**Background**

A builder of forestry attachments sells to contractors who thin young stands and gather small trees for energy wood. They need a single-grip harvester head with a stem collector and a shear. It hangs from a harvester's crane, fells the tree, delimbs it, measures it and cuts it to length.

**Goals**

- Fell stems of up to 300 mm in one cut, and handle stems of up to 300 kg.
- Feed at 3 m/s or more, with a pull of at least 14 kN, and delimb down to a 70 mm top.
- Tilt through at least 110° between a standing and a lying stem.
- Read length in steps of 5 mm or finer, and read diameter.
- Hold several small cut stems while the next is felled.
- Shear tops and brushwood of up to 70 mm without using the chain.

**Constraints**

- 60 heads a year.
- At most 750 kg with rotator and crane link. Delimbing, feeding and cutting may take up no more than 1.4 m of the stem.
- The carrier supplies oil at 24 MPa and 170 to 200 l/min, 24 V and a CAN line. The crane tip takes a 45 mm pin.
- If power fails, the head must keep its grip and its position.
- It works in frost, snow, mud and falling bark. The driver changes bar and chain in the forest with hand tools.
- It is a mid-priced product: cost matters, but a day's standstill costs the contractor more than a dearer part.
- The maker cuts, bends, welds, machines, paints and assembles in house. Foundries, heat treaters, platers, electronics assemblers and hydraulics dealers are within reach.

## Design

**What the stem asks of the head**

Four load cases set the sizes:

- The feed pull, 14 kN at 3 m/s from only 170 l/min.
- A branch that stops one knife while both rollers pull.
- The head's own weight on the tilt, with a 300 kg stem in its grip.
- The shear's cut.

**Layout along 1.4 m of stem**

From the top come a fixed knife, two upper knives, two rollers, two lower knives, the shear and the saw. That takes 1.22 m, from the fixed knife's edge to the saw box's rim. A frame above the stem carries them. A second frame straddles it, tilts on two stubs and carries the collector and rotator.

| Choice | Taken | Rejected, and why |
|---|---|---|
| Feed | two driven rollers | A second pair built like the first adds about 120 kg (estimate): 660 + 120 = 780 kg, over the limit. |
| Tilt cylinder | inside the frame, on a 100 mm crank | Outside, it stands among branches and beside the roller hoses. |
| Shear drive | own arm and 63 mm cylinder | A blade on the lower knife gets 26.4 kN × 0.08 m = 2.1 kNm, or 10.5 kN at 200 mm. Its own cylinder gives up to 35 kN there. |

**Rollers: one motor size fits**

Over the studs a roller measures 280 mm. At 21 MPa, two 250 cm³ motors pull 2 × 836 Nm / 0.14 m = 11.9 kN, which is too little. Two of 500 cm³ reach only 2.5 m/s on 170 l/min. Two of 350 cm³, rated at 1,100 Nm, pull 15.7 kN and run at 3.6 m/s. They drive the rollers directly, and their own bearings carry the clamp load.

A 50 mm cylinder closes each arm with 26.4 kN on a lever of 145 to 165 mm. That presses the middle of the drum with at least 16 kN. The rollers cant inward below the stem as they close, and so help to carry it.

A tie rod keeps the arms in step. If one cylinder works against the other arm, the rod sees 4.22 kNm / 0.055 m = 77 kN. That is 125 MPa in its 28 mm bar. The welds at its eyes are weaker than the bar and need a pull test.

**Knives**

The stem lies under a trough 128 mm wide, narrow enough for the blades to close round it. The upper pair closes on 50 mm and the lower on 60 mm. A lower knife's neck is about 80 × 40 mm. If one branch takes the whole feed pull 0.2 m from that section, the stress is 15.7 kN × 0.2 m / 21,600 mm³ = 145 MPa. An upper knife's neck is tapered and sees nearly twice that. A moving stem strikes harder, so the casting is hardened alloy steel. That blow, and the welds to the pivot tube, must be worked out before release.

While the rollers run, lower coil current drops the upper knives to 5 MPa and the lower to 4 MPa, so that they do not brake the stem.

**Tilt**

The 63 mm cylinder pulls 44 kN. Its lever on the crank is 100 mm at best, but only 35 mm with the head fully down, which leaves 1.5 kNm. That raises the tilting part of about 500 kg (estimate) while its centre lies within 0.3 m of the axis. A 50 mm cylinder would allow only 0.19 m. With a 300 kg stem gripped, the common centre must lie within 0.2 m. Along the stem, the rollers and their motors lie only 50 mm from the axis, which helps.

Polyurethane buffers catch the frame at both ends. Lying down, they stop it 6 mm before the piston would meet the gland. For feeding, the tilt valve lets the cylinder float.

**Saw and shear**

A 10 cm³ motor drives the chain directly at 9,000 rpm: 150 rev/s × 11 teeth × 20.5 mm = 34 m/s. The bar swings 87° about the motor's axis on two ball bearings. The far side of a 300 mm stem is about 556 mm from that axis, and the chain's tip reaches 590 mm.

The shear's cylinder pushes with 75 kN at 24 MPa. Its lever is only 12 mm with the rod fully in, but 48 mm after the first 19° and 94 mm in mid-stroke, where the torque is 7 kNm. The blade's back edge bears on the arm, so the screws only hold it on.

**Materials and processes at 60 heads a year**

| Pieces | Material | Process, and what it asks |
|---|---|---|
| Frames, arms, ears | S355 plate | laser-cut, some bent, welded; pivots bored in line afterwards |
| Pivot tubes, eyes | S355 hollow bar | faced, bored after welding |
| Moving knives, top knife | 42CrMo4 | investment cast; hardened, edges ground to 30° |
| Pivot and cylinder pins | 42CrMo4 | turned, induction hardened, ground |
| Shear blade, counter bar, measuring wheel | 450 HB wear steel | laser-cut; the blade's edge is ground |
| Roller studs, 90 a roller | 23MnB4 | cold headed: 10,800 a year justify a die |
| Cylinder barrels, rods | S355, in the 63 mm bore E355+SR; C45 | honed tube; ground and chromed bar |
| Glands, pistons | cast iron | turned from continuous-cast bar |
| Pivot bushes | phosphor bronze | turned, pressed in, greased |
| Valve block | ductile iron | milled and drilled |
| Module case | aluminium 6061-T6 | milled |
| Hood | S235 sheet, 3 mm | laser-cut, bent |

Eleven cylinders come in three bores, 40, 50 and 63 mm, so one set of seals and glands serves each size. In the largest, 24 MPa gives a hoop stress of 24 × 66.6 / (2 × 3.2) = 250 MPa at the gland's end, where the barrel's wall is thinnest. Proof pressure, 1.5 times as high, makes that 375 MPa. S355 yields at 355 MPa, and the gland could burst out, so both 63 mm cylinders have barrels of cold-drawn, stress-relieved E355+SR tube, which yields at 450 MPa or more; thicker ones have no room under the valve shelf. The port boss's weld softens the tube beside it, so each of these cylinders is proved at 36 MPa before it is fitted. Fatigue beside that weld is still to be calculated.

**Bought parts**

Rotator, crane link, feed and saw motors, bar, chain, valve sections, bearings, seals, sensors and hoses are bought.

**Oil, wires and standstill**

Pressure, return and drain hoses and the cable run as one bundle in spiral guards. It loops behind the saw box and passes between the tilt legs. Ten valve sections sit on one block under the hood.

A sealed module drives their coils and reads length, diameter and the saw's home position. Without current the spools centre. Load checks then hold the cylinders, and counterbalance valves hold the tilt.

The measuring wheel gives 192 counts a turn: 440 mm / 192 = 2.3 mm. Magnet rings on the upper knives' tubes give the diameter.

**Assembly and service**

1. Weld and bore the frames, paint them and press in the bushes.
2. Fit the measuring unit, the knives, then the saw and shear.
3. Fit the crank and tilt cylinder while the frame is open, then the roller arms and the lower knives' cylinders.
4. Add the module, tilt frame, valves, covers and hose guards.

Two M10 screws hold each valve section. The bar's tail slot is open, so it slides out once two M12 bolts are eased and the clamp's peg is lifted 5 mm out of it.

**Check against the brief**

| Target | Verdict |
|---|---|
| 300 mm in one cut | met; about 350 mm is the limit for a centred stem |
| 300 kg stem | to be tested: even fully open, an upper knife's cylinder gives 27.5 kN × 0.032 m / 0.168 m = 5.2 kN at the stem's middle, against 2.9 kN of weight, but a stem whose centre is far from the head loads knives and tilt more; calculate this for the longest stem first |
| 3 m/s | met: 3.6 m/s at 170 l/min |
| 14 kN pull | motors give 15.7 kN; the studs' bite in frozen bark is to be tested |
| 70 mm top | met: 60 mm at the lower knives |
| 110° tilt | range met: 130°; raising the head from fully down is to be tested once its centre of gravity is known |
| Length steps, diameter | met: 2.3 mm; diameter from the upper knives |
| Several stems held | to be tested; how many fit isn't worked out yet |
| Shear 70 mm | not shown: drawn for about 80 mm, with about 29 kN at the middle of a 70 mm top; the force needed must be found, and tested in frozen hardwood |
| 750 kg | not shown: 660 kg is an estimate; add up the drawn and bought parts |
| 1.4 m of stem | met: 1.22 m |
| Holds without power | provided by the valves; creep to be tested, above all at the feed motors, which have no brakes |
| Frost, snow, bark | sealed electrics, and rollers that let snow out; to be tested in winter |
| Bar and chain in the forest | met: spanner and hex key |
| 45 mm pin, 24 V, CAN | met: the link is bored 45 mm, and the boom cable carries both |
| Cost | not costed |

Three weak spots remain. The tilt is weakest when fully down; if the centre of gravity lies too far out there, the crank needs another angle. The shear has only an eighth of its best torque when fully open; if brushwood stalls it there, its anchor must move. The tie rod's end welds carry the arms' whole mismatch, so their throat must be sized for 77 kN.

design.py (build123d, millimetres) builds the pieces and their assembly, and ends with product, the parts list, where each made piece names the folder of its shop programs. Its other words: bodies: what moves as one, the first standing still; joins: how the copies of a body hold; joints: a tree, each at 0 in the pose drawn; stops: copies that meet at the end of a range; loops: pins that close a linkage; couples: gears, screws, belts and cables; springs: their two ends; cables: drawn only; order: each copy with the way it comes from, and how far; show: about six seconds of the product at work; stands: false if it is held, hung or bolted down; mounted: what a wall, door or bench holds; part_of: the larger machine; yearly: how many are made in a year; spec: the ratings, loads, sizes and flows of such a product; drives: what moves each axis; tools: tool points with their payload. Part 1 of 5:

FILE: design.py
"""Single-grip harvester head for thinning and energy wood, with stem collector and shear.


x runs along the stem toward the saw, y across (the near side is -1), z from the stem toward the hood."""
import math
from contextlib import contextmanager

from build123d import *

NEAR, FAR = -1, 1
SIDES = (NEAR, FAR)
X, Y, Z = Vector(1, 0, 0), Vector(0, 1, 0), Vector(0, 0, 1)
BASE = (Align.CENTER, Align.CENTER, Align.MIN)
TOP = (Align.CENTER, Align.CENTER, Align.MAX)


# ---------------------------------------------------------------- drawing aids
def polar(r, angle, centre=(0, 0)):
    return centre[0] + r * math.cos(math.radians(angle)), centre[1] + r * math.sin(math.radians(angle))


def ring(d, count, start=0):
    """Places on a bolt circle."""
    return [polar(d / 2, start + k * 360 / count) for k in range(count)]


def about(x, y, r):
    """A corner of an Outline that runs round the centre x, y; a negative r makes a hollow."""
    return x, y, r, "about"


def both(*half):
    """Corners on the +x side, from the bottom up, followed by their mirror images."""
    return [*half, *((-c[0], *c[1:]) for c in reversed(half) if c[0])]


class Outline(BaseSketchObject):
    """Straight edges between corners: (x, y) is sharp, (x, y, r) is rounded, about(x, y, r) runs round a centre."""

    def __init__(self, *corners, mode=Mode.ADD):
        if sum(a[0] * b[1] - a[1] * b[0] for a, b in zip(corners, corners[1:] + corners[:1])) < 0:
            corners = corners[::-1]
        centres = [complex(*c[:2]) for c in corners]
        radii = [c[2] if len(c) == 4 else 0 for c in corners]
        ways = []
        for k in range(len(corners)):
            run = centres[k] - centres[k - 1]
            lean = math.asin((radii[k - 1] - radii[k]) / abs(run))
            ways.append(run / abs(run) * complex(math.cos(lean), math.sin(lean)))
        arcs = []
        for corner, centre, r, come, go in zip(corners, centres, radii, ways, ways[1:] + ways[:1]):
            turn = math.atan2((go / come).imag, (go / come).real)
            if len(corner) == 3:
                r = math.copysign(corner[2], turn)
                centre += 1j * come * r - come * r * math.tan(turn / 2)
            elif turn * r < 0:
                turn += math.copysign(math.tau, r)
            arcs.append([centre - 1j * r * come * complex(math.cos(turn * f), math.sin(turn * f)) for f in (0, 0.5, 1)])
        edges = []
        for before, arc in zip(arcs[-1:] + arcs, arcs):
            start, *points = [(p.real, p.imag) for p in (before[2], *arc)]
            if abs(arc[0] - before[2]) > 1e-6:
                edges.append(Edge.make_line(start, points[0]))
            if abs(arc[2] - arc[0]) > 1e-6:
                edges.append(Edge.make_three_point_arc(*points))
        super().__init__(Face(Wire(edges)), mode=mode)


def holes(d, *places):
    with Locations(*places):
        Circle(d / 2, mode=Mode.SUBTRACT)


def bore(d, depth, at, way):
    """A hole into the part from the point at, against the face's normal way."""
    with Locations(Plane(at, z_dir=way)):
        Cylinder(d / 2, depth, align=TOP, mode=Mode.SUBTRACT)


def drilled(d, depth, at, way):
    """A blind hole that ends in the drill's point; depth is that of the full diameter."""
    bore(d, depth, at, way)
    with Locations(Plane(Vector(at) - Vector(way) * depth, z_dir=-Vector(way))):
        Cone(d / 2, 0, 0.3 * d, align=BASE, mode=Mode.SUBTRACT)


def boss(d, length, at=(0, 0, 0), way=Z):
    with Locations(Plane(at, z_dir=way)):
        Cylinder(d / 2, length, align=BASE)


def hexagon(flats, length, at=(0, 0, 0), way=Z, mode=Mode.ADD):
    extrude(Plane(at, z_dir=way) * Face(Wire.make_polygon(ring(flats / math.cos(math.pi / 6), 6))), length, mode=mode)


def turned(*section):
    """A section in (radius, z), revolved."""
    with BuildPart() as part:
        with BuildSketch(Plane.XZ):
            Outline(*section)
        revolve()
    return part.part


class Fold:
    """A sheet bent along parallel lines. The section is the line of its underside, with the metal on the left.
    In the flat, x runs along the bends and y along the section; marks holds the y of both ends and of each bend's middle."""

    def __init__(self, section, t, r):
        self.section, self.t, self.r = [Vector(*p) for p in section], t, r
        self.k = 0.38 if r <= t else 0.43 if r <= 3 * t else 0.5
        runs = [b - a for a, b in zip(self.section, self.section[1:])]
        self.angles = [math.degrees(math.atan2(a.cross(b).Z, a.dot(b))) for a, b in zip(runs, runs[1:])]
        self.allowances = [math.radians(abs(a)) * (r + self.k * t) for a in self.angles]
        self.gains = [0, *((r + t * (a > 0)) * math.tan(math.radians(abs(a)) / 2) - w / 2 for a, w in zip(self.angles, self.allowances)), 0]
        self.marks = [0]
        for run, before, after in zip(runs, self.gains, self.gains[1:]):
            self.marks.append(self.marks[-1] + run.length - before - after)

    def y(self, leg, distance):
        """The flat's y at a distance from the corner where that leg begins."""
        return self.marks[leg] - self.gains[leg] + distance

    def on(self, plane):
        """Where the piece lies when its section is drawn on that plane."""
        way = (self.section[1] - self.section[0]).normalized()
        return plane.location * Plane(self.section[0], x_dir=Z, z_dir=Z.cross(way)).location

    def bent(self, flat):
        """The solid, with its first leg left where the flat has it."""
        face, place, solids, start = flat.face(), Location(), [], -2000

        def strip(y0, y1):
            return Face(Wire.make_polygon([(-2000, y0), (2000, y0), (2000, y1), (-2000, y1)])).intersect(face).faces()

        def span(zone, y):
            ends = [v.X for v in zone.intersect(Edge.make_line((-2000, y), (2000, y))).vertices()]
            return min(ends), max(ends)

        for mark, angle, width in zip(self.marks[1:], self.angles, self.allowances):
            y0, y1, sign = mark - width / 2, mark + width / 2, math.copysign(1, angle)
            solids += [place * Solid.extrude(f, Z * self.t) for f in strip(start, y0)]
            hinge = Pos(0, y0, self.t + self.r if angle > 0 else -self.r)

            def cut(x0, x1, r0, r1, part=0.0):
                return hinge * Rot(X=angle * part) * Wire.make_polygon([(x, 0, -sign * r) for x, r in ((x0, r0), (x1, r0), (x1, r1), (x0, r1))])

            for zone in strip(y0, y1):
                box, parts = zone.bounding_box(), (0, 0.25, 0.5, 0.75, 1)
                square = abs(zone.area - box.size.X * width) < 1e-3
                spare = 0 if square else 1
                arc = Solid.revolve(Face(cut(box.min.X - spare, box.max.X + spare, self.r, self.r + self.t)), abs(angle), Axis(hinge.position, X * sign))
                if not square:
                    arc &= Solid.make_loft([cut(*span(zone, y0 + width * f), self.r / 2, 1.3 * (self.r + self.t), f) for f in parts], ruled=True)
                solids += [place * s for s in arc.solids()]
            place, start = place * hinge * Rot(X=angle) * hinge.inverse() * Pos(0, -width, 0), y1
        solids += [place * Solid.extrude(f, Z * self.t) for f in strip(start, 2000)]
        return solids[0].fuse(*solids[1:], tol=1e-4).clean()


def spiral(path, d, wall, pitch, width, start=0, end=None):
    """A band wound round a spline through path, between two lengths along it. Inside a bend its turns close up."""
    line = Edge.make_spline([Vector(p) for p in path])
    run = (end or line.length) - start - width
    steps = round(run / pitch * 2) * 6

    def frame(s):
        return line.position_at(s / line.length), line.tangent_at(s / line.length)

    out, sections = frame(start)[1].cross(Y).normalized(), []
    for k in range(steps + 1):
        s = start + k * run / steps
        way = frame(s + width / 2)[1]
        out = (out - way * out.dot(way)).normalized().rotate(Axis((0, 0, 0), way), 30)
        corners = ((frame(s + along), r) for along, r in ((0, d / 2), (width, d / 2), (width, d / 2 - wall), (0, d / 2 - wall)))
        sections.append([at + (out - tangent * out.dot(tangent)).normalized() * r for (at, tangent), r in corners])

    def rail(i, a):
        ends = [(max(k - 1, 0), min(k + 1, steps)) for k in (a, a + 6)]
        return Edge.make_spline([s[i] for s in sections[a:a + 7]], [(sections[q][i] - sections[p][i]) * 1.05 / (q - p) for p, q in ends], parameters=list(range(7)), scale=False)

    faces = [Face.make_surface_from_curves(Edge.make_line(s[0], s[1]), Edge.make_line(s[3], s[2])) for s in (sections[0], sections[-1])]
    faces += [Face.make_surface_from_curves(rail(i - 1, a), rail(i, a)) for a in range(0, steps, 6) for i in range(4)]
    with BuildPart() as guard:
        add(Solid(Shell(faces)).fix())
    return guard.part


# ---------------------------------------------------------------- sizes
PLAY = 1  # on each side of every eye
WELD_GAP = 0.4  # on the diameter, where a tube passes through a plate
EDGE_BREAK = 0.3  # on the free edges of cut plates: with the flap disc before welding and painting, unless the piece is tumbled

# Pins of cylinders and links have a head and a DIN 471 ring; the heavy ones serve the large cylinders
PIN_D, HEAVY_PIN, PIN_FIT, PIN_COLLAR, PIN_HEAD_H, PIN_TAIL = 25, 30, 0.06, 8, 4, 4.6
PIN_SEAT, PIN_TIGHT = 11, 0.04  # a seat under the head is pressed into its ear, so that the pin turns only in the greased bush
UNDERCUT, UNDERCUT_W, PIN_CENTRE = 0.3, 2, (6, 6)
CLIPS, CLIP_SIDE, CLIP_PLAY = {PIN_D: (23.9, 31, 1.2), HEAVY_PIN: (28.6, 37, 1.5)}, 0.1, 0.3  # groove, outside, thickness
EAR_T, EAR_R, HEAVY_EAR_R = 12, 24, 30
EYE_D, HEAVY_EYE_D, SHORT_EYE, LONG_EYE, TIE_EYE, EYE_SOCKET, LEAD_IN = 50, 56, 40, 74, 30, 12, 0.5
EYES = {"Short": (EYE_D, 28, SHORT_EYE, PIN_D), "Long": (EYE_D, 28, LONG_EYE, PIN_D), "Tie": (EYE_D, 28, TIE_EYE, PIN_D),
        "Heavy": (HEAVY_EYE_D, 34, LONG_EYE, HEAVY_PIN)}  # outside, bore for an ISO 3547 bush, width, pin
SHORT_GAP, LONG_GAP, TIE_GAP = (width + 2 * PLAY for width in (SHORT_EYE, LONG_EYE, TIE_EYE))
SHORT_GRIP, LONG_GRIP, TIE_GRIP = (gap + 2 * EAR_T for gap in (SHORT_GAP, LONG_GAP, TIE_GAP))
NIPPLE = 6  # DIN 71412 grease nipple, M6
NIPPLE_LEAN = {"Tie": 45}  # degrees away from the rod: this eye passes close under the tilt frame's leg

# Pivots: a headed pin with cap and screw, in two flanged bronze bushes
KNIFE_PIN, ARM_PIN, TILT_PIN = 35, 40, 50
BUSH_WALL, BUSH_L, BUSH_FLANGE, BUSH_TIGHT, BUSH_SHRINK = 3, 36, 2, 0.06, 0.05  # the bore closes in by the last as the bush is pressed home
TUBE_D, ARM_TUBE_D, TILT_TUBE_D = 60, 64, 76
TUBE_END = BUSH_FLANGE + 0.5  # from a lug to the tube's end
CAP_D, CAP_T, CAP_SCREW, STEPPED_TAIL = 52, 10, 12, 30

# Frame
SIDE_Y, SIDE_T = 157, 10
SIDE_OUT = SIDE_Y + SIDE_T
FRONT_X, FRONT_T = -520, 15
FORE_X, AFT_X, CROSS_T = -250, 130, 20
END_X, END_T = 420, 12
FRONT_IN, FORE_IN, AFT_OUT, END_OUT = FRONT_X + FRONT_T, FORE_X + CROSS_T, AFT_X + CROSS_T, END_X + END_T
STEM_Z, TROUGH_HALF, TROUGH_SLOPE, TROUGH_T = 350, 64, 15, 8  # the stem face, narrow enough for the blades to close round it
TROUGH_EDGE = STEM_Z - TROUGH_HALF * math.tan(math.radians(TROUGH_SLOPE))
TROUGH = Fold([(-TROUGH_HALF, TROUGH_EDGE), (0, STEM_Z), (TROUGH_HALF, TROUGH_EDGE)], TROUGH_T, 18)
KEEL_HALF, KEEL_TOP, KEEL_FLOOR = LONG_GAP / 2, 495, 12  # the narrow backbone between the rollers
KEEL_ARCH, KEEL_WAIST = 76, 28  # half the length and width of its waist, where the rollers close in
FORE_TOP, AFT_TOP, WINDOW_TOP = 530, 555, 492  # where the side plates sit on the cross plates
SIDE_FOOT = 395  # their lower edge, over the lower knives
BACK_TOP, BACK_END = (205, 872), (END_X, 730)  # the slope of the back cover
HOSE_HOLES = ((222, 705, 74), (292, 590, 84), (380, 592, 62))
DECK_X, DECK_HALF, DECK_Z, DECK_T = (-45, 190), 110, 874, 10
SHELF_Z, SHELF_T = 678, 12

# Tilt: the top frame is drawn in u (toward its box), y and w (along the rotator's axis), from the tilt axis
TILT_Z, TILT_LEAN, TILT_RANGE = 600, 40, 130
TILT = Pos(0, 0, TILT_Z) * Rot(Y=TILT_LEAN)
LEG_Y, LEG_T, DOUBLER_T, RIB_T = 238, 12, 8, 12
LEG_KNEE, LEG_NECK, NECK_Y = 600, 735, 140
TABLE_W, TABLE_T = 812, 12
TABLE_TOP = TABLE_W + TABLE_T
CROWN_W = TABLE_TOP + LONG_GAP
CROWN_TOP = CROWN_W + TABLE_T
LEG = Fold([(LEG_Y + LEG_T, -48), (LEG_Y + LEG_T, LEG_KNEE), (NECK_Y + LEG_T, LEG_NECK), (NECK_Y + LEG_T, TABLE_W)], LEG_T, 36)
LEG_STUD = (38, 369)
WEB_U, WEB_T = (-72, 78), 8
BOSS_D, BOSS_L, CROSS_PIN, CROSS_PIN_IN = 70, 46, 20, 17  # bosses and crank are bored in line, and each stub is pinned to both
TILT_TUBE_Y = (120, LEG_Y - TUBE_END)
CRANK_R, CRANK_ANGLE = 100, 32  # the crank and its cylinder lie inside the frame
CRANK_BRIDGE, CRANK_BRIDGE_D = polar(16, -105), 56  # joins both webs, and is set off to clear the rod
BUFFER, BUFFER_AT, BUFFER_PLATE = (50, 50), (120, 206, 280), (60, 15)  # tilted down, the legs lie on two buffers
UPRIGHT_W = 255  # a buffer inside each leg stands on the lug cap when the head is upright
TILT_ANCHOR, BEAM_X, BEAM_Z, BEAM_T = (-445, 545), (-472, -444, -416), 486, 20  # the beam under the anchor: front, middle and rear
ROTATOR_U, ROTATOR_D, ROTATOR_PCD, ROTATOR_PIN = -25, 268, 173, 240  # flange: 6 x M16 on 173

# Collector
GRAB_PIVOT, GRAB_ANCHOR, GRAB_LEVER, GRAB_RANGE = (-140, 255), (165, 145), (-8, 71), 80
PIVOT_RING, GRAB_SCREW = (50, 35, 5), (-55, 8)  # a ring guards the head of each arm's pin
REST_T, REST_BOLTS = 8, ((-180, 172), (-160, 196), (-160, 140))
BOX_HALF, BOX_T, BOX_BOLT = 120, 4, (150, 88)
BOX = Fold([(128, CROWN_TOP), (222, CROWN_TOP), (279, 846), (270, 730), (190, 694)], BOX_T, 4)

# Knives: pivot (out, z); the blade's centre from the pivot (in, up) when shut, its radius and arc; degrees to shut and to open
# The upper blades close on 50 mm and the lower on 60
UPPER = dict(pivot=(168, 351), centre=(235, 178), r=240, arc=(234, 304), x={NEAR: -380, FAR: -296}, lever=(-64, 64), shut=3.6, swing=98)
LOWER = dict(pivot=(224, 342), centre=(266, 110), r=170, arc=(220, 316), x={NEAR: 296, FAR: 212}, lever=(-64, -48), shut=15, swing=75)
# Sections of the neck (distance from the pivot, reach toward the stem and away from it) and of the spine (share of the arc, depth, half width); the back's share of the width
UPPER |= dict(neck=((0, 32, 32),), spine=((0.04, 80, 20), (0.28, 54, 19), (0.52, 38, 17), (0.76, 27, 14), (0.95, 15, 9)), back=0.7)
LOWER |= dict(neck=((0, 35, 36), (50, 40, 41)), spine=((0.04, 80, 20), (0.28, 56, 19), *UPPER["spine"][2:]), back=1)  # its long neck is deep and square
NECK_HALF = 20
BLADE_W, BLADE_T, EDGE_ANGLE, EDGE_LAND, HUB_R, HUB_OPEN = 80, 10, 30, 0.8, 37, 20
UPPER_ANCHOR, LOWER_ANCHOR, LOWER_RAM_X = (184, 462), (246, 641), 212  # a reamer passes the front plate to the upper one
STAY_D, STAY_Z = 25, 648  # between the side plates, behind the lower knives' lugs
SENSOR_RING, SENSOR_GAP, SENSOR_X = (80, TUBE_D + 0.2, 10), 1, 13  # a magnet ring on each upper knife's tube gives the diameter
SENSOR_HEAD, SENSOR_WAY, SENSOR_SCREW = (16, 40, 22), 45, 13
TOP_KNIFE_R, TOP_KNIFE_ARC, TOP_KNIFE_L, TOP_KNIFE_T = 150, 34, 88, 15
TOP_KNIFE_BOLTS = ((-60, 390), (0, 402), (60, 390))

# Shear, on the near lower knife's pin; it cuts tops and energy wood up to about 80 mm, and the saw takes the rest
SHEAR_X, SHEAR_ANCHOR, SHEAR_LEVER, SHEAR_RANGE, SHEAR_SPARE = 394, (282, 789), (-50, 80), 85, 15
SHEAR_IN = SHEAR_X - LONG_GAP / 2 - EAR_T
CHEEK_X, CHEEK_T, SHEAR_BOSS_D, SHEAR_OUT = END_OUT + 12, 20, 70, 480
SHEAR_BACK = Fold([(-58, -22), (-152, -118), (-110, -312)], 15, 45)
SHEAR_SCREWS = ((-62, -128), (-104, -165), (-97, -210), (-88, -255))
PIVOT_PAD = (76, 12)  # doubles the end plate under the shear's pin, and runs on up the side plate and in toward the trough
SHEAR_BUSH_L, GREASE_WAYS, GREASE_WAY = 44, (8, 22), (3, 0.7)  # grooved round at these distances from its flange
SHEAR_BAR, SHEAR_BAR_D, SHEAR_STAY, SHEAR_STAY_Z = (-63, -84.5), 50, (40, 80, 5), 688  # a bar and a box take the twist of arm and anchor
COUNTER_T, COUNTER_PAD_T, COUNTER_SCREWS = 12, 15, ((-140, 405), (-140, 372), (-100, 402), (-100, 370), (95, 385))

# Roller arms are drawn in (inward, up, along the pin) from the pivot, square to the roller's axis
ARM_PIVOT, ARM_CANT, ARM_SHUT, ARM_RANGE = (270, 477), 19, 4.6, 45  # shut, the studs hold 50 mm
ROLLER_X = (FORE_IN + AFT_X) / 2
ROLLER_IN, MOUNT_DOWN, MOUNT_T, CHEEK_AT = 24, 132, 15, 88
ARM_LEVER, ARM_RAM_X, ARM_ANCHOR = (164, -19), 88, (100, 808)
YOKE_X = (ARM_RAM_X - LONG_GAP / 2 - EAR_T, ARM_RAM_X + LONG_GAP / 2)
TIE_R, TIE_X, TIE_D = 60, -191, 28  # the tie rod takes one cylinder's whole pull
DRUM_D, DRUM_WALL, DRUM_DOWN, DRUM_L, DISC_T = 254, 8, 166, 136, 10
STUD_D, STUD_H, STUD_ROWS, STUD_COUNT, STUD_PITCH = 20, 13, 5, 18, 28
MOTOR_D, MOTOR_PCD, MOTOR_TURN = 150, 190, 30
HUB_DOWN, HUB_PCD, HUB_PILOT = 250, 140, 92  # wheel hub: 6 x M14 on 140
GUARD_R, GUARD_T, GUARD_H, GUARD_TURN = 149, 8, 178, 32
SHIELD_R, SHIELD_T, SHIELD_H = 126, 8, 78

# Saw: its box is drawn in b (down the slope) and n (square to it)
SAW_AXIS, BOX_SLOPE, SAW_OUT, SAW_RANGE = (400, 265), 35, 47, 83
SLOPE = Plane((0, 0, 0), x_dir=X, z_dir=(0, -math.cos(math.radians(BOX_SLOPE)), math.sin(math.radians(BOX_SLOPE))))
RIM_X, RIM_T, RIM_N, BOX_N, BOX_B, STRUT_Y, STRUT_T, SAW_DECK_Z = 596, 15, (362, 425), 560, 335, -160, 15, 668
SHELL = Fold([(END_OUT, BOX_N), (540, BOX_N), (RIM_X + 6, RIM_N[1])], 6, 14)
SWING_X, SWING_D, SWING_PCD, SWING_LEVER, SWING_LEAD = END_OUT + 7, 112, 98, 83, 26
SWING_ANCHOR = polar(324, 180 - BOX_SLOPE, SAW_AXIS)
SAW_BEARING = (65, 85, 10)  # 61813
SAW_HUB_T, SAW_HUB_D, SAW_HUB_PCD, SAW_NOSE, SAW_MOTOR_PCD = 20, 150, 126, 50, 100
HOLDER_OUT = SWING_X + LONG_GRIP
PAD_T, BAR_T, BAR_L, NOSE_R, SPROCKET_R, CLAMP_T, CLAMP_SCREWS, PEG_AT = 8, 6, 548, 35, 38, 15, (84, 112), 98
BAR_X, SWING_RAM_X = HOLDER_OUT + PAD_T, SWING_X + LONG_GRIP / 2

# Measuring wheel
WHEEL_AT, WHEEL_D, WHEEL_T, WHEEL_TEETH = (-55, 402), 140, 10, 30
FORK_PIVOT, FORK_Y, FORK_T, FORK_NOSE, FORK_RANGE = (80, 410), 12, 20, -152, 7
SPRING_D, SPRING_WIRE, SPRING_FREE, SEAT_T = 38, 5, 122, 10
AXLE_D, AXLE_TIGHT, SEAT_TIGHT = 20, 0.006, 0.01  # k5 and N7

# Hood: drawn along its creases, which rise toward the rear
HOOD_Y, HOOD_NECK, HOOD_T, HOOD_RISE, HOOD_CREASE = 155, 118, 3, 4.5, 126
HOOD = Pos(-445, 0, 690) * Rot(Y=-HOOD_RISE)
HOOD_FOOT, HOOD_PEAK = (-70, -205), (149, 174)
HOOD_SIDE = Fold([(HOOD_Y, HOOD_FOOT[1]), (HOOD_Y, 0), (HOOD_NECK, HOOD_CREASE), (HOOD_NECK, HOOD_PEAK[1])], HOOD_T, 3)
HOOD_FRONT = Fold([HOOD_PEAK, (0, 0), HOOD_FOOT], HOOD_T, 3)
NOSE_STRIP, NOSE_SCREW_Y = (8, 22, 36), 20  # up the hood's front from its foot: edge, screws, edge
HOOD_SCREW, SADDLE_SCREW, VALVE_COVER_X = (150, 84), (22, 72), (-205, 120)
SADDLE_Z = DECK_Z + DECK_T + HOOD_T + 5
SADDLE = Fold([(48, SADDLE_Z), (-10, SADDLE_Z), (-55, 992), (-135, 946)], 5, 5)
COVER_T, STRIP_W, STRIP_T = 4, 36, 10
COVER_SCREWS, SPARE_BOLTS = {45: (105,), 232: (72, 96)}, [(x, y) for x in (74, 138) for y in (-45, 15)]  # down the slope and out from the middle; four more blank off holes

# Valve block: a bar with a pressure and a tank gallery. Bought valve sections are bolted to its two long faces, on O-rings
# All threaded ports are ISO 9974: the fittings seal on the flat face
FOOT, FOOT_T = (64, 282), 10
BLOCK_X, BLOCK_SIZE, BLOCK_Z = -220, (60, 230, 120), SHELF_Z + SHELF_T + FOOT_T
STATION, LEVELS, VALVE_SCREWS = 37, dict(P=78, T=44), (15, 105)  # above the block's foot
FRONT_VALVES = {"upper knives": -1.5, "tilt": -0.5, "roller arms": 0.5, "collector": 1.5}
REAR_VALVES = {"near feed": -2.5, "shear": -1.5, "lower knives": -0.5, "saw swing": 0.5, "saw motor": 1.5, "far feed": 2.5}
FOOT_SCREWS, BLOCK_SCREWS = ([(s * x, side * y) for s in SIDES for side in SIDES] for x, y in ((18, 128), (16, 74)))

# Chain oil tank and control module
TANK_X, TANK_Z, TANK_Y, TANK_T = 240, (420, 530), 104, 4
TANK = Fold([(END_X, TANK_Z[1]), (TANK_X, TANK_Z[1]), (TANK_X, TANK_Z[0])], TANK_T, 4)
FILLER_AT, FILLER_RISE, FILLER_PIPE, FILLER_L, FILLER_THREAD = (268, 490), 25, (38, 4), 92, 33  # out through the far side plate
CASE, CASE_FLOOR, LID_T, CASE_Z = (136, 214, 26), 5, 3, 632
CASE_SCREWS = [(x, y) for x in (-58, 58) for y in (-97, 97)]
SOCKETS = [(x, y) for x in (39, 13, -13, -39) for y in (-60, -20, 20, 60)]  # ten valves, the oil pump, four sensors and the boom cable
BOARD, BOARD_R, BOARD_T, BOARD_Z, BOARD_SCREWS = (120, 170), 5, 1.6, 12, [(x, y) for x in (-54, 54) for y in (-79, 79)]

# Cylinders: bore, outside, rod, stroke, eye; lengths of cap, piston and gland thread; threads of gland and piston
RAMS = {
    "Small": dict(bore=40, d=50, rod=25, stroke=112, eye=EYE_D, cap=22, piston=22, thread=14, gland=43, nut=16),
    "Middle": dict(bore=50, d=60, rod=30, stroke=140, eye=EYE_D, cap=22, piston=24, thread=16, gland=53, nut=20),
    "Large": dict(bore=63, d=73, rod=36, stroke=190, eye=HEAVY_EYE_D, cap=25, piston=34, thread=21, gland=66, nut=24),
}
SUPPLY, PRESSURE = 240, 210  # bar from the carrier, and at most valves
RELIEF_SHARE, RAM_FLOW = 1.15, 35  # the port reliefs open so much higher; litres a minute through a cylinder's valve
SET_TO = {"upper knife": 140, "collector arm": 80, "saw swing": 30, "shear": SUPPLY}  # bar, at their valves; tilt and roller arms push with 135, which equals their pull
FEEDING = {"upper knife": 50, "lower knife": 40}  # bar, while the rollers run
OVERRUN, STOP_RING_L = 6, 18  # degrees that an axis may run past its working range; the ring shortens the collector's stroke
STOP_TUBE, STOP_TIGHT = (50, 56), 0.04  # on the shear's rod: it ends the stroke before the blade strikes
RAM_SPIGOT, RAM_NOSE, RAM_HEAD, RAM_PORT, RAM_FIT = 3, 14, 12, 12, 0.1
for ram in RAMS.values():
    ram["floor"] = ram["eye"] / 2 + ram["cap"]
    ram["honed"] = RAM_SPIGOT + ram["piston"] + ram["stroke"]
    ram["barrel"] = ram["honed"] + RAM_NOSE + ram["thread"]
    ram["guide"] = RAM_NOSE + ram["thread"] + RAM_HEAD
    ram["shank"] = ram["stroke"] + ram["guide"] + 2
    ram["shut"] = ram["floor"] + RAM_SPIGOT + ram["piston"] + ram["shank"] + ram["eye"] / 2

# Hoses and their spiral guards
OIL_HOSE, GAUGE_HOSE, SMALL_HOSE, LARGE_HOSE, WIRE = 6, 7, 12, 24, 4
HOSE_LOOP = [(0, -20, 1035), (130, 15, 1008), (255, 46, 944), (405, 78, 852), (512, 168, 720), (556, 332, 580), (546, 464, 494), (544, 590, 494), (542, 680, 598), (526, 714, 828), (551, 684, 1091),
             (592, 632, 1330), (612, 606, 1470)]
LOOP_SPLIT = 1085  # so far along the loop the lying guard ends and the hanging one begins
MOTOR_WRAP = [(98, 381, 409), (148, 394, 423), (200, 400, 445), (272, 392, 486), (324, 374, 534), (340, 346, 580)]
TEST_AT, TEST_WAY = (166, -362, 600), (0.1, -0.1, -1)
SHEAR_WRAP = [(214, -276, 672), (172, -302, 640), (120, -338, 600), (84, -400, 574), (66, -446, 538), (82, -438, 494), (118, -385, 488), (165, -338, 496), (214, -316, 520), (250, -302, 545)]


def on_slope(b, n):
    """y and z of a point of the saw box."""
    return polar(n, 90 - BOX_SLOPE, polar(b, -BOX_SLOPE))


def slope_b(n, y=None, z=None):
    """Where the line n of the saw box meets that y or z."""
    c, s = polar(1, BOX_SLOPE)
    return (y - n * s) / c if z is None else (n * c - z) / s


def trough_top(y):
    return STEM_Z - y * math.tan(math.radians(TROUGH_SLOPE)) + TROUGH_T / math.cos(math.radians(TROUGH_SLOPE))


STEM_FACE = ((0, STEM_Z, 18), (*polar(110, -TROUGH_SLOPE, (0, STEM_Z)), 20))
TIE_EAR = {NEAR: -55, FAR: 102}  # degrees from inward, as it lies: both arms then reach both ends together
TIE_PINS = {s: (s * (ARM_PIVOT[0] - polar(TIE_R, TIE_EAR[s])[0]), ARM_PIVOT[1] + polar(TIE_R, TIE_EAR[s])[1]) for s in SIDES}
TIE_L = math.dist(*TIE_PINS.values())
PINS = {"Short pin": (PIN_D, SHORT_GRIP), "Long pin": (PIN_D, LONG_GRIP), "Tie pin": (PIN_D, TIE_GRIP),
        "Heavy pin": (HEAVY_PIN, LONG_GRIP), "Shear pin": (HEAVY_PIN, CHEEK_X + CHEEK_T - SHEAR_IN)}  # diameter, grip
PIVOT_PINS = {"Upper knife pin": (KNIFE_PIN, FORE_IN - FRONT_X), "Roller arm pin": (ARM_PIN, AFT_OUT - FORE_X),
              "Near knife pin": (KNIFE_PIN, SHEAR_OUT + TUBE_END - AFT_X), "Far knife pin": (KNIFE_PIN, END_OUT - AFT_X)}
TUBES = {"Upper knife tube": (TUBE_D, KNIFE_PIN, FORE_X - FRONT_IN - 2 * TUBE_END), "Roller arm tube": (ARM_TUBE_D, ARM_PIN, AFT_X - FORE_IN - 2 * TUBE_END),
         "Near knife tube": (TUBE_D, KNIFE_PIN, SHEAR_IN - AFT_OUT - 3 * TUBE_END), "Far knife tube": (TUBE_D, KNIFE_PIN, END_X - AFT_OUT - 2 * TUBE_END),
         "Shear hub": (TUBE_D, KNIFE_PIN, END_X - PIVOT_PAD[1] - SHEAR_IN - TUBE_END), "Shear boss": (SHEAR_BOSS_D, KNIFE_PIN, SHEAR_OUT - END_OUT - TUBE_END),
         "Tilt bearing tube": (TILT_TUBE_D, TILT_PIN, TILT_TUBE_Y[1] - TILT_TUBE_Y[0])}


# ---------------------------------------------------------------- frame
def side_plate(side):
    with BuildPart() as plate:
        with BuildSketch():
            Outline((FRONT_IN, 405), (-442, 405, 10), (-442, WINDOW_TOP, 24), (FORE_X - 6, WINDOW_TOP), (FORE_X, WINDOW_TOP + 6), (FORE_X, FORE_TOP), (30, FORE_TOP, 30), (50, AFT_TOP, 20),
                    (AFT_OUT, AFT_TOP), (AFT_OUT, SIDE_FOOT), (END_X, SIDE_FOOT), BACK_END, (*BACK_TOP, 10), (178, BACK_TOP[1], 20), (-70, 594, 120), (-425, 524, 80), (FRONT_IN, 470))
            holes(TILT_TUBE_D + WELD_GAP, (0, TILT_Z))
            holes(HEAVY_PIN + PIN_COLLAR + 2, polar(CRANK_R, CRANK_ANGLE, (0, TILT_Z)))  # the crank's pin goes in here
            for x, z, d in HOSE_HOLES:
                holes(d, (x, z))
            if side == FAR:  # room for the filler pipe and the tie rod
                with Locations((FILLER_AT[0], FILLER_AT[1] + (SIDE_Y + SIDE_T / 2 - TANK_Y - TANK_T) * math.tan(math.radians(FILLER_RISE)))):
                    SlotOverall(FILLER_PIPE[0] + 11, FILLER_PIPE[0] + 2, 90, mode=Mode.SUBTRACT)
                with Locations((TIE_X, FORE_TOP - 35)):
                    Circle(40, mode=Mode.SUBTRACT)
        extrude(amount=SIDE_T)
    return plate.part


def make_side_plate():
    return side_plate(NEAR)


def make_far_side_plate():
    return side_plate(FAR)


SENSOR_R = (SENSOR_RING[0] + SENSOR_HEAD[0]) / 2 + SENSOR_GAP
SENSOR_SCREWS = [polar(s * SENSOR_SCREW, 90 - SENSOR_WAY, polar(SENSOR_R, 180 - SENSOR_WAY, UPPER["pivot"])) for s in SIDES]


def make_front_plate():
    with BuildPart() as plate:
        with BuildSketch():
            Outline(*both(*STEM_FACE, (176, 246, 10), about(*UPPER["pivot"], 48), (SIDE_OUT + 8, 412, 30), (SIDE_OUT, 472, 6)))  # the horns clear a stem of 400
            holes(KNIFE_PIN, *both(UPPER["pivot"]))
            holes(6.6, *both(*SENSOR_SCREWS))
            holes(14, *TOP_KNIFE_BOLTS)
        extrude(amount=FRONT_T)
    return plate.part


def make_fore_cross_plate():
    with BuildPart() as plate:
        with BuildSketch():
            Outline(*both(*STEM_FACE, about(*UPPER["pivot"], 44), (240, 365, 60), about(*ARM_PIVOT, 46), (ARM_PIVOT[0] - 8, FORE_TOP), (147, FORE_TOP), (147, 545, 8), (84, 570, 30), (84, SHELF_Z)))
            Outline(*both((54, 505, 20), (54, 667, 20)), mode=Mode.SUBTRACT)  # for the tilt cylinder
            holes(KNIFE_PIN, *both(UPPER["pivot"]))
            holes(ARM_PIN, *both(ARM_PIVOT))
            holes(66, *both((108, 470)))  # hose ways
        extrude(amount=CROSS_T)
    return plate.part


def make_lug_cap():
    with BuildPart() as plate:
        with BuildSketch():
            Outline((-24, SIDE_OUT), (24, SIDE_OUT), (20, 262, 12), (-20, 262, 12))
        extrude(amount=8)
    return plate.part


def make_aft_cross_plate():
    with BuildPart() as plate:
        with BuildSketch():
            Outline(*both(*STEM_FACE, about(*LOWER["pivot"], 42), (272, 400, 60), about(*ARM_PIVOT, 46), (SIDE_OUT + 12, AFT_TOP)))
            holes(KNIFE_PIN, LOWER["pivot"])
            holes(STEPPED_TAIL, (-LOWER["pivot"][0], LOWER["pivot"][1]))
            holes(ARM_PIN, *both(ARM_PIVOT))
            holes(78, *both((116, 444)))  # hose ways
        extrude(amount=CROSS_T)
    return plate.part


SAW_HUB_SCREWS = [polar(SAW_HUB_PCD / 2, a, SAW_AXIS) for a in (0, 90, 180, 270)]
SAW_SWITCH, SWITCH_GAP, BAR_OIL = polar(96, 159, SAW_AXIS), 3, polar(95, 115, SAW_AXIS)  # the swing lever covers the switch in its last 2 degrees


def make_end_plate():
    out, z = LOWER["pivot"]
    with BuildPart() as plate:
        with BuildSketch():
            Outline(about(-out, z, 42), (-STEM_FACE[1][0], *STEM_FACE[1][1:]), *STEM_FACE, (255, 290, 40), (315, 175, 60), (*on_slope(BOX_B, 385), 20), (*on_slope(BOX_B, BOX_N + 16), 10),
                    (SIDE_OUT + 5, 585, 30), (SIDE_OUT + 5, BACK_END[1], 5), (-213, BACK_END[1], 10), (-213, 392, 20))
            holes(KNIFE_PIN, *both(LOWER["pivot"]))
            holes(SAW_BEARING[0] + 7, SAW_AXIS)
            holes(12, *SAW_HUB_SCREWS, *COUNTER_SCREWS, SAW_SWITCH, BAR_OIL)
            holes(30, (188, 446))  # hose ways
            holes(32, (290, 321))
            holes(PIN_D + PIN_COLLAR + 3, SWING_ANCHOR)  # the swing cylinder's pin goes in here
            holes(6, *((y, CASE_Z + x) for x, y in CASE_SCREWS))
        extrude(amount=END_T)
    return plate.part


def make_pivot_pad():
    """Drawn in (inward, up) from the pin; it steps round the side plate's foot and the counter bar's screws."""
    wall, foot = LOWER["pivot"][0] - SIDE_OUT, SIDE_FOOT - LOWER["pivot"][1]
    with BuildPart() as plate:
        with BuildSketch():
            Outline(about(0, 0, PIVOT_PAD[0] / 2), (135, -12, 8), (135, 16, 8), (wall + SIDE_T, 18, 12), (wall + SIDE_T, foot), (wall, foot), (wall, 150), (16, 120, 20), (16, 44, 20))
            holes(KNIFE_PIN, (0, 0))
        extrude(amount=PIVOT_PAD[1])
    return plate.part


def flat_trough(length):
    with BuildSketch() as flat:
        Rectangle(length, TROUGH.marks[-1], align=Align.MIN)
    return flat.sketch


TROUGHS = {"Front trough": (FRONT_IN, FORE_X - FRONT_IN), "Rear trough": (AFT_OUT, END_X - AFT_OUT)}


def make_front_trough():
    with BuildPart() as sheet:
        add(TROUGH.bent(flat_trough(TROUGHS["Front trough"][1])))
    return sheet.part


def make_rear_trough():
    with BuildPart() as sheet:
        add(TROUGH.bent(flat_trough(TROUGHS["Rear trough"][1])))
    return sheet.part


def make_keel_wall():
    low, (x, z) = STEM_Z + KEEL_FLOOR, WHEEL_AT
    notch = [(TIE_X + dx, height, *r) for dx, height, *r in ((17, KEEL_TOP), (17, 412, 8), (-17, 412, 8), (-17, KEEL_TOP))]  # lets the tie rod through
    with BuildPart() as plate:
        with BuildSketch():
            Outline((FORE_IN, low), (x - KEEL_ARCH, low), (x - KEEL_ARCH + 14, z - 10, 10), (x + KEEL_ARCH - 14, z - 10, 10), (x + KEEL_ARCH, low),
                    (AFT_X, low), (AFT_X, KEEL_TOP), *notch, (FORE_IN, KEEL_TOP))
            holes(WHEEL_BEARING[1] + 5, WHEEL_AT)  # the wheel's axle and bearings come out here
            holes(PIN_D, FORK_PIVOT)
        extrude(amount=EAR_T)
        drilled(6, 18, (FORK_NOSE, KEEL_TOP, EAR_T / 2), Y)
    return plate.part


def make_keel_floor():
    x, half = WHEEL_AT[0], (LONG_GAP + EAR_T) / 2
    edge = ((FORE_IN, half), (x - KEEL_ARCH, half), (x - KEEL_ARCH + 14, KEEL_WAIST, 10), (x + KEEL_ARCH - 14, KEEL_WAIST, 10), (x + KEEL_ARCH, half), (AFT_X, half))
    with BuildPart() as plate:
        with BuildSketch():
            Outline(*edge, *((c[0], -c[1], *c[2:]) for c in reversed(edge)))
            with Locations((x, 0)):  # the wheel comes out through it
                RectangleRounded(WHEEL_D + 8, WHEEL_T + 8, 4, mode=Mode.SUBTRACT)
        extrude(amount=KEEL_FLOOR)
    return plate.part


def on_nose(up, inward=0):
    """x and z of a point behind the hood's front, so far up from its foot."""
    way = -Vector(*HOOD_FOOT).normalized()
    x, z, _ = Vector(*HOOD_FOOT) + way * up + way.cross(Z) * inward
    at = (HOOD * Pos(x, 0, z)).position
    return at.X, at.Z


def make_tilt_lug():
    low, behind = trough_top(LONG_GAP / 2), HOOD_T + STRIP_T
    with BuildPart() as plate:
        with BuildSketch():
            Outline((FRONT_IN, low), (-420, low), about(*TILT_ANCHOR, HEAVY_EAR_R), on_nose(NOSE_STRIP[2] + 6, behind), on_nose(-5, behind), (FRONT_IN, on_nose(-5, behind)[1]))
            with Locations((BEAM_X[1], BEAM_Z - WELD_GAP / 2)):  # halved into the anchor beam
                Rectangle(40, BEAM_T + WELD_GAP, align=Align.MIN, mode=Mode.SUBTRACT)
            holes(HEAVY_PIN, TILT_ANCHOR)
        extrude(amount=EAR_T)
    return plate.part


def make_anchor_beam():  # hands the tilt cylinder's force on to the side plates
    front, middle, rear = BEAM_X
    with BuildPart() as plate:
        with BuildSketch():
            Outline((rear, -SIDE_Y), (rear, SIDE_Y), (middle - 8, SIDE_Y), (front, 110, 40), (front, -110, 40), (middle - 8, -SIDE_Y))
            with Locations(*((middle, s * (LONG_GAP + EAR_T) / 2) for s in SIDES)):
                Rectangle(40, EAR_T + WELD_GAP, align=(Align.MAX, Align.CENTER), mode=Mode.SUBTRACT)
        extrude(amount=BEAM_T)
    return plate.part


def make_hood_strip():
    with BuildPart() as plate:
        with BuildSketch():
            Rectangle(NOSE_STRIP[2] - NOSE_STRIP[0], LONG_GRIP + 12)
            holes(10, *((0, s * NOSE_SCREW_Y) for s in SIDES))
        extrude(amount=STRIP_T)
    return plate.part


def round_bar(d, length):
    with BuildPart() as bar:
        Cylinder(d / 2, length, align=BASE)
    return bar.part


def make_frame_stay():
    return round_bar(STAY_D, 2 * SIDE_Y)


def make_shear_stay():
    width, height, wall = SHEAR_STAY
    with BuildPart() as box:
        with BuildSketch():
            RectangleRounded(width, height, 2 * wall)
            RectangleRounded(width - 2 * wall, height - 2 * wall, wall, mode=Mode.SUBTRACT)
        extrude(amount=END_X - SHEAR_IN - EAR_T)
    return box.part


def make_knife_anchor_rib():
    out, z = UPPER_ANCHOR
    with BuildPart() as plate:
        with BuildSketch():
            Outline((20, trough_top(20)), (TROUGH_HALF, trough_top(TROUGH_HALF)), (128, 386, 20), (out + EAR_R, 408, 30), (out + EAR_R, WINDOW_TOP, 10), (190, 512), (SIDE_OUT, 512),
                    (SIDE_OUT, WINDOW_TOP), (out - EAR_R, WINDOW_TOP), (out - EAR_R + 3, 429, 12), (20, 372))
            holes(PIN_D, UPPER_ANCHOR)
        extrude(amount=EAR_T)
    return plate.part


def make_knife_lug():
    with BuildPart() as plate:
        with BuildSketch():
            Outline((SIDE_OUT, 560), (200, 575, 20), (210, 612, 6), about(*LOWER_ANCHOR, EAR_R), (SIDE_OUT, 664))
            holes(PIN_D, LOWER_ANCHOR)
        extrude(amount=EAR_T)
    return plate.part


def make_yoke_plate():  # carries the roller cylinders and the deck
    with BuildPart() as plate:
        with BuildSketch():
            Outline(*both((0, 838), (58, 838, 15), (58, 745, 30), (118, 745, 20), (118, 645, 8), (SIDE_Y, 645), (SIDE_Y, 690), (146, 700), (146, 745, 20), (104, DECK_Z)))
            holes(PIN_D, *both(ARM_ANCHOR))
        extrude(amount=EAR_T)
    return plate.part


def make_deck():
    with BuildPart() as plate:
        with BuildSketch():
            Outline(*((x, s * DECK_HALF, 10) for x, s in zip((*DECK_X, *DECK_X[::-1]), (-1, -1, 1, 1))))
            with Locations(*((ARM_RAM_X, s * DECK_HALF) for s in SIDES)):  # the roller cylinders go in here
                RectangleRounded(LONG_GAP, 150, 8, mode=Mode.SUBTRACT)
            holes(10, *((x, s * y) for x, y in (HOOD_SCREW, SADDLE_SCREW) for s in SIDES))
        extrude(amount=DECK_T)
    return plate.part


def make_valve_shelf():
    with BuildPart() as plate:
        with BuildSketch():
            RectangleRounded(*FOOT, 10)
            holes(10, *FOOT_SCREWS)
        extrude(amount=SHELF_T)
    return plate.part


def make_valve_foot():
    with BuildPart() as plate:
        with BuildSketch():
            RectangleRounded(*FOOT, 10)
            holes(11, *FOOT_SCREWS)
        extrude(amount=FOOT_T)
        with Locations(*(Plane((*p, 0), z_dir=-Z) for p in BLOCK_SCREWS)):
            CounterSinkHole(5.5, 11.2, counter_sink_angle=90)
    return plate.part


def cover_strip(x):
    with BuildPart() as plate:
        with BuildSketch():
            Rectangle(STRIP_W, 2 * SIDE_Y)
            holes(10, *((0, s * y) for y in COVER_SCREWS[x] for s in SIDES))
        extrude(amount=STRIP_T)
    return plate.part


def make_cover_strip():
    return cover_strip(min(COVER_SCREWS))


def make_rear_cover_strip():
    return cover_strip(max(COVER_SCREWS))


def make_shear_guard():
    with BuildPart() as plate:
        with BuildSketch():
            Outline((178, 462, 8), (300, 462, 22), (320, 824, 28), (228, 832, 30), (194, 798, 30), (178, 735, 20))
            holes(HEAVY_PIN, SHEAR_ANCHOR)
            holes(6, polar(28, 220, SHEAR_ANCHOR))
        extrude(amount=EAR_T)
    return plate.part


def make_guard_strip():
    with BuildPart() as plate:
        with BuildSketch():
            Outline((226, 472, 16), (292, 472, 16), (307, 760, 16), (241, 760, 16))
        extrude(amount=6)
    return plate.part


def make_shear_lug():
    with BuildPart() as plate:
        with BuildSketch():
            Outline((SIDE_OUT, 642), (213, 642, 8), (232, 710, 120), about(*SHEAR_ANCHOR, HEAVY_EAR_R), (232, 819, 10), (SIDE_OUT, 765))
            holes(HEAVY_PIN, SHEAR_ANCHOR)
        extrude(amount=EAR_T)
    return plate.part


def make_shear_bridge():
    with BuildPart() as plate:
        with BuildSketch():
            Rectangle(LONG_GAP, 46)
        extrude(amount=6)
    return plate.part


SHELL_SLANT = (SHELL.section[2] - SHELL.section[1]).length


def shell_y(n):
    """The flat's y on the saw box's slanted face."""
    return SHELL.y(1, (BOX_N - n) / (BOX_N - RIM_N[1]) * SHELL_SLANT)


def flat_saw_box_shell():
    top, proud, end = -slope_b(BOX_N + SHELL.t, z=SAW_DECK_Z), 2.6, SHELL.marks[2]
    with BuildSketch() as flat:
        Outline((-BOX_B, 0), (top, 0), (top, SHELL.y(1, 12)), (-slope_b(458 + proud, z=SAW_DECK_Z), shell_y(458)), (-slope_b(RIM_N[1], y=STRUT_Y), end), (-BOX_B, end))
        holes(56, (19, shell_y(458)))  # lets the chips out
        holes(28, (-176, shell_y(446)))  # reaches the sprocket's screw
    return flat.sketch


def make_saw_box_shell():
    with BuildPart() as sheet:
        add(SHELL.bent(flat_saw_box_shell()))
    return sheet.part


def make_saw_box_rim():
    low, high = RIM_N
    with BuildPart() as plate:
        with BuildSketch():
            Outline(on_slope(slope_b(low, y=STRUT_Y), low), (*on_slope(70, low), 90), (292, 160, 40), (350, 116, 30), (*on_slope(BOX_B, 392), 15), on_slope(BOX_B, high), on_slope(slope_b(high, y=STRUT_Y), high))
        extrude(amount=RIM_T)
    return plate.part


def make_saw_box_strut():
    with BuildPart() as plate:
        with BuildSketch():
            Outline((END_OUT, 590), (485, 636, 50), (560, 606, 60), (RIM_X - 4, 552), (RIM_X + RIM_T, 552, 6), (RIM_X + RIM_T, 626, 30), (588, 676, 30), (END_OUT, 718))
        extrude(amount=STRUT_T)
    return plate.part


def make_saw_box_deck():
    with BuildPart() as plate:
        with BuildSketch():
            Outline((END_OUT, STRUT_Y), (587, STRUT_Y), (540, 35, 6), (END_OUT, 35))
            Outline((455, -135, 8), (555, -135, 8), (520, -18, 10), (492, -18, 10), mode=Mode.SUBTRACT)
        extrude(amount=8)
    return plate.part


def make_saw_box_wall():  # closes the far end
    with BuildPart() as plate:
        with BuildSketch():
            Outline((END_OUT, 400), (RIM_X, 400), (RIM_X, RIM_N[1]), (RIM_X + 5.5, RIM_N[1]), (539.5, BOX_N, 15), (END_OUT, BOX_N))
        extrude(amount=8)
    return plate.part


def make_swing_bracket():
    with BuildPart() as plate:
        with BuildSketch():
            Rectangle(SWING_RAM_X + SHORT_GRIP / 2 - END_OUT, 70, align=(Align.MIN, Align.CENTER))
        extrude(amount=EAR_T)
    return plate.part


def make_swing_ear():
    with BuildPart() as plate:
        with BuildSketch():
            Outline((-34, -28), about(0, 0, EAR_R), (-34, 28))
            holes(PIN_D, (0, 0))
        extrude(amount=EAR_T)
    return plate.part


MOTOR_GUARD = Fold([polar(108, a, SAW_AXIS) for a in (-88, -42, 4, 50)], 6, 14)  # round the saw motor


def flat_saw_motor_guard():
    with BuildSketch() as flat:
        Outline((0, 0), (0, MOTOR_GUARD.marks[-1]), (-150, MOTOR_GUARD.marks[-1], 25), (-150, 0, 25))
    return flat.sketch


def make_saw_motor_guard():
    with BuildPart() as sheet:
        add(MOTOR_GUARD.bent(flat_saw_motor_guard()))
    return sheet.part


TANK_PUMP, NECK_H, NECK_SOCKET = (140, 60), 20, 14  # from the end plate, and y
SUCTION, SUCTION_IN, SUCTION_PATH = (10, 1), 5, (26, 69, 25, 118)  # tube and how deep it sits; drop, bend, its radius, run: it ends in the corner that is lowest both lying and upright


def flat_oil_tank():
    with BuildSketch() as flat:
        Outline((-SIDE_Y, 0), (TANK_Y, 0), (TANK_Y, TANK.marks[-1]), (-SIDE_Y, TANK.marks[-1]))
        mirror(about=Plane.YZ, mode=Mode.REPLACE)
        holes(20.4, (-TANK_PUMP[1], TANK_PUMP[0]))
    return flat.sketch


def make_oil_tank():
    with BuildPart() as sheet:
        add(TANK.bent(flat_oil_tank()))
    return sheet.part

def make_tank_floor():
    with BuildPart() as plate:
        with BuildSketch():
            Outline((TANK_X - 6, -SIDE_Y), (END_X, -SIDE_Y), (END_X, TANK_Y), (TANK_X - 6, TANK_Y))
        extrude(amount=TANK_T)
    return plate.part


def make_tank_wall():
    with BuildPart() as plate:
        with BuildSketch():
            Outline((END_X, TANK_Z[0] - 6), (END_X, TANK_Z[1] + 6), (TANK_X - 6, TANK_Z[1] + 6, 10), (TANK_X - 6, TANK_Z[0] - 6, 10))
            holes(FILLER_PIPE[0] - 2 * FILLER_PIPE[1], FILLER_AT)
        extrude(amount=TANK_T)
    return plate.part


def make_tank_neck():
    pipe = (SUCTION[0] + 0.2) / 2
    return turned((pipe, -NECK_SOCKET), (10, -NECK_SOCKET), (10, 0), (15, 0), (15, NECK_H - 1), (14, NECK_H), (8, NECK_H), (8, -2), (pipe, -3.7))


def make_suction_pipe():
    (d, wall), (drop, angle, r, run) = SUCTION, SUCTION_PATH
    with BuildPart() as pipe:
        with BuildLine(Plane.XZ):
            down = Line((0, 0), (0, -drop))
            bend = JernArc(down @ 1, down % 1, r, angle)
            PolarLine(bend @ 1, run, angle - 90)
        with BuildSketch():
            Circle(d / 2)
            holes(d - 2 * wall, (0, 0))
        sweep()
    return pipe.part


def make_filler_pipe():
    """z = 0 is the middle of its mitred foot."""
    d, wall = FILLER_PIPE
    with BuildPart() as pipe:
        boss(d, FILLER_L + d, (0, 0, -d))
        bore(d - 2 * wall, FILLER_L + d, (0, 0, FILLER_L), Z)
        bore(FILLER_THREAD, 24, (0, 0, FILLER_L), Z)
        split(bisect_by=Plane((0, 0, 0), z_dir=(-math.sin(math.radians(FILLER_RISE)), 0, math.cos(math.radians(FILLER_RISE)))))
    return pipe.part


# ---------------------------------------------------------------- hood and covers
def flat_hood_side(side):
    marks, neck = HOOD_SIDE.marks, HOOD_SIDE.y(2, 0) - HOOD_CREASE
    corners = [(HOOD_FOOT[0], 0), (0, 36), (365, 76, 120), (470, 168), (590, marks[1] + 55, 30), (610, marks[1] + 105, 10), (597, neck + 148, 10), (510, neck + 168, 80), (182, neck + 149, 20),
               (HOOD_PEAK[0], marks[3]), (HOOD_PEAK[0] * HOOD_CREASE / HOOD_PEAK[1], marks[2]), (0, marks[1])]
    with BuildSketch() as flat:
        Outline(*corners)
        if side == NEAR:
            mirror(about=Plane.YZ, mode=Mode.REPLACE)
    return flat.sketch


def make_near_hood_side():
    with BuildPart() as sheet:
        add(HOOD_SIDE.bent(flat_hood_side(NEAR)))
    return sheet.part


def make_far_hood_side():
    with BuildPart() as sheet:
        add(HOOD_SIDE.bent(flat_hood_side(FAR)))
    return sheet.part


def flat_hood_front():
    marks, neck, wide = HOOD_FRONT.marks, HOOD_NECK - HOOD_T - 0.1, HOOD_Y - HOOD_T - 0.1
    crease = math.hypot(*HOOD_PEAK) * (1 - HOOD_CREASE / HOOD_PEAK[1])
    with BuildSketch() as flat:
        Outline(*both((neck, 0), (neck, crease + 1), (wide, marks[1] + 2), (wide, marks[2])))
        holes(11, *((s * NOSE_SCREW_Y, marks[2] - NOSE_STRIP[1]) for s in SIDES))
    return flat.sketch


def make_hood_front():
    with BuildPart() as sheet:
        add(HOOD_FRONT.bent(flat_hood_front()))
    return sheet.part


def make_hood_tab():
    with BuildPart() as plate:
        with BuildSketch():
            Outline((-24, HOOD_NECK - HOOD_T - HOOD_SCREW[1]), about(0, 0, 18), (24, HOOD_NECK - HOOD_T - HOOD_SCREW[1]))
            holes(11, (0, 0))
        extrude(amount=HOOD_T)
    return plate.part


def make_valve_cover():
    with BuildPart() as plate:
        with BuildSketch():
            Outline(*((x, s * (DECK_HALF - 4), 12) for x, s in zip((*VALVE_COVER_X, *VALVE_COVER_X[::-1]), (-1, -1, 1, 1))))
            holes(11, *((SADDLE_SCREW[0], s * SADDLE_SCREW[1]) for s in SIDES))
        extrude(amount=HOOD_T)
    return plate.part


COVER_L = math.dist(BACK_TOP, BACK_END)
COVER_HOLES = [(x, s * y) for x, out in COVER_SCREWS.items() for y in out for s in SIDES]


def make_back_cover():
    with BuildPart() as plate:
        with BuildSketch():
            Outline((-6, -SIDE_OUT + 2, 10), (COVER_L - 6, -SIDE_OUT + 2, 10), (COVER_L - 6, SIDE_OUT - 2, 10), (-6, SIDE_OUT - 2, 10))
            holes(11, *COVER_HOLES)
            holes(9, *SPARE_BOLTS)
        extrude(amount=COVER_T)
    return plate.part


STRAP_HALF = 82


def flat_hose_saddle():
    marks = SADDLE.marks
    with BuildSketch() as flat:
        Outline(*both((0, marks[2] - 22), (40, marks[2] - 22, 30), (52, marks[1] + 14), (52, 0, 8), (92, 0, 8), (92, marks[1] + 14), (80, marks[2] - 40, 40), (98, marks[2] - 14), (98, marks[3], 10)))
        holes(11, *((s * SADDLE_SCREW[1], SADDLE.section[0].X - SADDLE_SCREW[0]) for s in SIDES))
        holes(9, *((s * STRAP_HALF, marks[3] - 36) for s in SIDES))
    return flat.sketch


def make_hose_saddle():
    with BuildPart() as sheet:
        add(SADDLE.bent(flat_hose_saddle()))
    return sheet.part


# ---------------------------------------------------------------- tilt frame and collector
SHOULDER = (LEG.section[2] - LEG.section[1]).normalized()


def leg_y(w):
    """The flat's y on the leg's straight part."""
    return w - LEG.section[0].Y


LEG_EDGE = ((98, 195, 300), (116, 330, 300))


def flat_leg(side):
    knee, neck, top = LEG.marks[1:]
    with BuildSketch() as flat:
        Outline(about(0, leg_y(0), 45), *((u, leg_y(w), r) for u, w, r in LEG_EDGE), (94, knee - 30), (94, neck + 16), (128, top), (-92, top), (-92, neck - 60, 60), (-42, knee + 40, 80),
                (-42, knee - 20), (-18, knee - 120, 200), (-18, leg_y(60), 30))
        holes(BOSS_D + WELD_GAP, (0, leg_y(0)))
        holes(12, (52, LEG.y(1, 72)), (LEG_STUD[0], leg_y(LEG_STUD[1])))
        if side == NEAR:
            mirror(about=Plane.YZ, mode=Mode.REPLACE)
    return flat.sketch


def make_near_leg():
    with BuildPart() as sheet:
        add(LEG.bent(flat_leg(NEAR)))
    return sheet.part


def make_far_leg():
    with BuildPart() as sheet:
        add(LEG.bent(flat_leg(FAR)))
    return sheet.part


def make_leg_doubler():
    with BuildPart() as plate:
        with BuildSketch():
            Outline((RIB_T / 2, 48), (48, 34, 8), *((u - 7, w, r) for u, w, r in LEG_EDGE), (100, 505, 70), (RIB_T / 2, 515))
            holes(13.5, LEG_STUD)
            holes(12, (39, 145), (48, 488))
        extrude(amount=DOUBLER_T)
    return plate.part


def make_leg_rib():
    out = LEG_Y + LEG_T
    with BuildPart() as plate:
        with BuildSketch():
            Outline((out, BOSS_D / 2), (out + 24, BOSS_D / 2), (out + 52, 470, 600), (out + 52, 640, 130), (236, 738, 10), (NECK_Y + LEG_T + 14, 772, 8), (NECK_Y + LEG_T, 772),
                    (NECK_Y + LEG_T, LEG_NECK, LEG.r), (out, LEG_KNEE, LEG.r + LEG_T))
        extrude(amount=RIB_T)
    return plate.part


def make_shoulder_patch():
    with BuildPart() as plate:
        with BuildSketch():
            Outline((0, 0), (58, 0), (64, -72, 22), (20, -72, 18), (0, -10))
        extrude(amount=6)
    return plate.part


def make_tilt_web():
    inner = [p + Z.cross(SHOULDER) * LEG_T for p in LEG.section[1:3]]
    low, neck = inner[0] + SHOULDER * 25, inner[1] + SHOULDER * ((NECK_Y - inner[1].X) / SHOULDER.X)
    with BuildPart() as plate:
        with BuildSketch():
            Outline(*both((0, 742), (95, 742, 60), (low.X - 14, low.Y - 10), (low.X, low.Y), (neck.X, neck.Y, LEG.r + LEG_T), (NECK_Y, TABLE_W)))
        extrude(amount=WEB_T)
    return plate.part


def table_outline():
    (u0, y0), (u1, y1) = GRAB_ANCHOR, GRAB_PIVOT
    half = ((112, 196), about(y0, u0, 32), (188, 0, 300), (210, -70, 60), about(y1, u1, 44), (190, -196, 60), (0, -186, 200))
    return [(c[1], c[0], *c[2:]) for c in both(*half[::-1])]


GRAB_PINS = [(u, s * y) for u, y in (GRAB_ANCHOR, GRAB_PIVOT) for s in SIDES]
ROTATOR_SCREWS = [(ROTATOR_U + u, y) for u, y in ring(ROTATOR_PCD, 6, 30)]
TEE_U, TEE_BOLTS = 152, ((-28, -40), (28, 40))
TEE_SCREWS = [(TEE_U + u, y) for u, y in TEE_BOLTS]


def make_rotator_table():
    with BuildPart() as plate:
        with BuildSketch():
            Outline(*table_outline())
            holes(PIN_D, *GRAB_PINS)
            holes(17.5, *ROTATOR_SCREWS)
            holes(80.5, (ROTATOR_U, 0))
            holes(8, *TEE_SCREWS)
            holes(28, (128, -126), (128, 126))  # hose ways
        extrude(amount=TABLE_T)
    return plate.part


def make_crown_plate():
    with BuildPart() as plate:
        with BuildSketch():
            Outline(*table_outline())
            holes(PIN_D, *GRAB_PINS)
            with Locations((ROTATOR_U, 0)):
                RectangleRounded(ROTATOR_D + 8, ROTATOR_D + 8, 70, mode=Mode.SUBTRACT)
            holes(13.5, *((u, s * y) for u, y in REST_BOLTS for s in SIDES))
            holes(12, *((BOX_BOLT[0], s * BOX_BOLT[1]) for s in SIDES))
        extrude(amount=TABLE_T)
    return plate.part


def make_crown_post():
    with BuildPart() as plate:
        with BuildSketch():
            Rectangle(130, LONG_GAP, align=(Align.CENTER, Align.MIN))
        extrude(amount=EAR_T)
    return plate.part


def make_pivot_ring():
    return sleeve(*PIVOT_RING)


def pinned_hub(length, pin_at):
    with BuildPart() as hub:
        with BuildSketch():
            Circle(BOSS_D / 2)
            holes(TILT_PIN, (0, 0))
        extrude(amount=length)
        chamfer(hub.edges().filter_by(GeomType.CIRCLE), 1)
        bore(CROSS_PIN, BOSS_D, (BOSS_D / 2, 0, pin_at), X)
    return hub.part
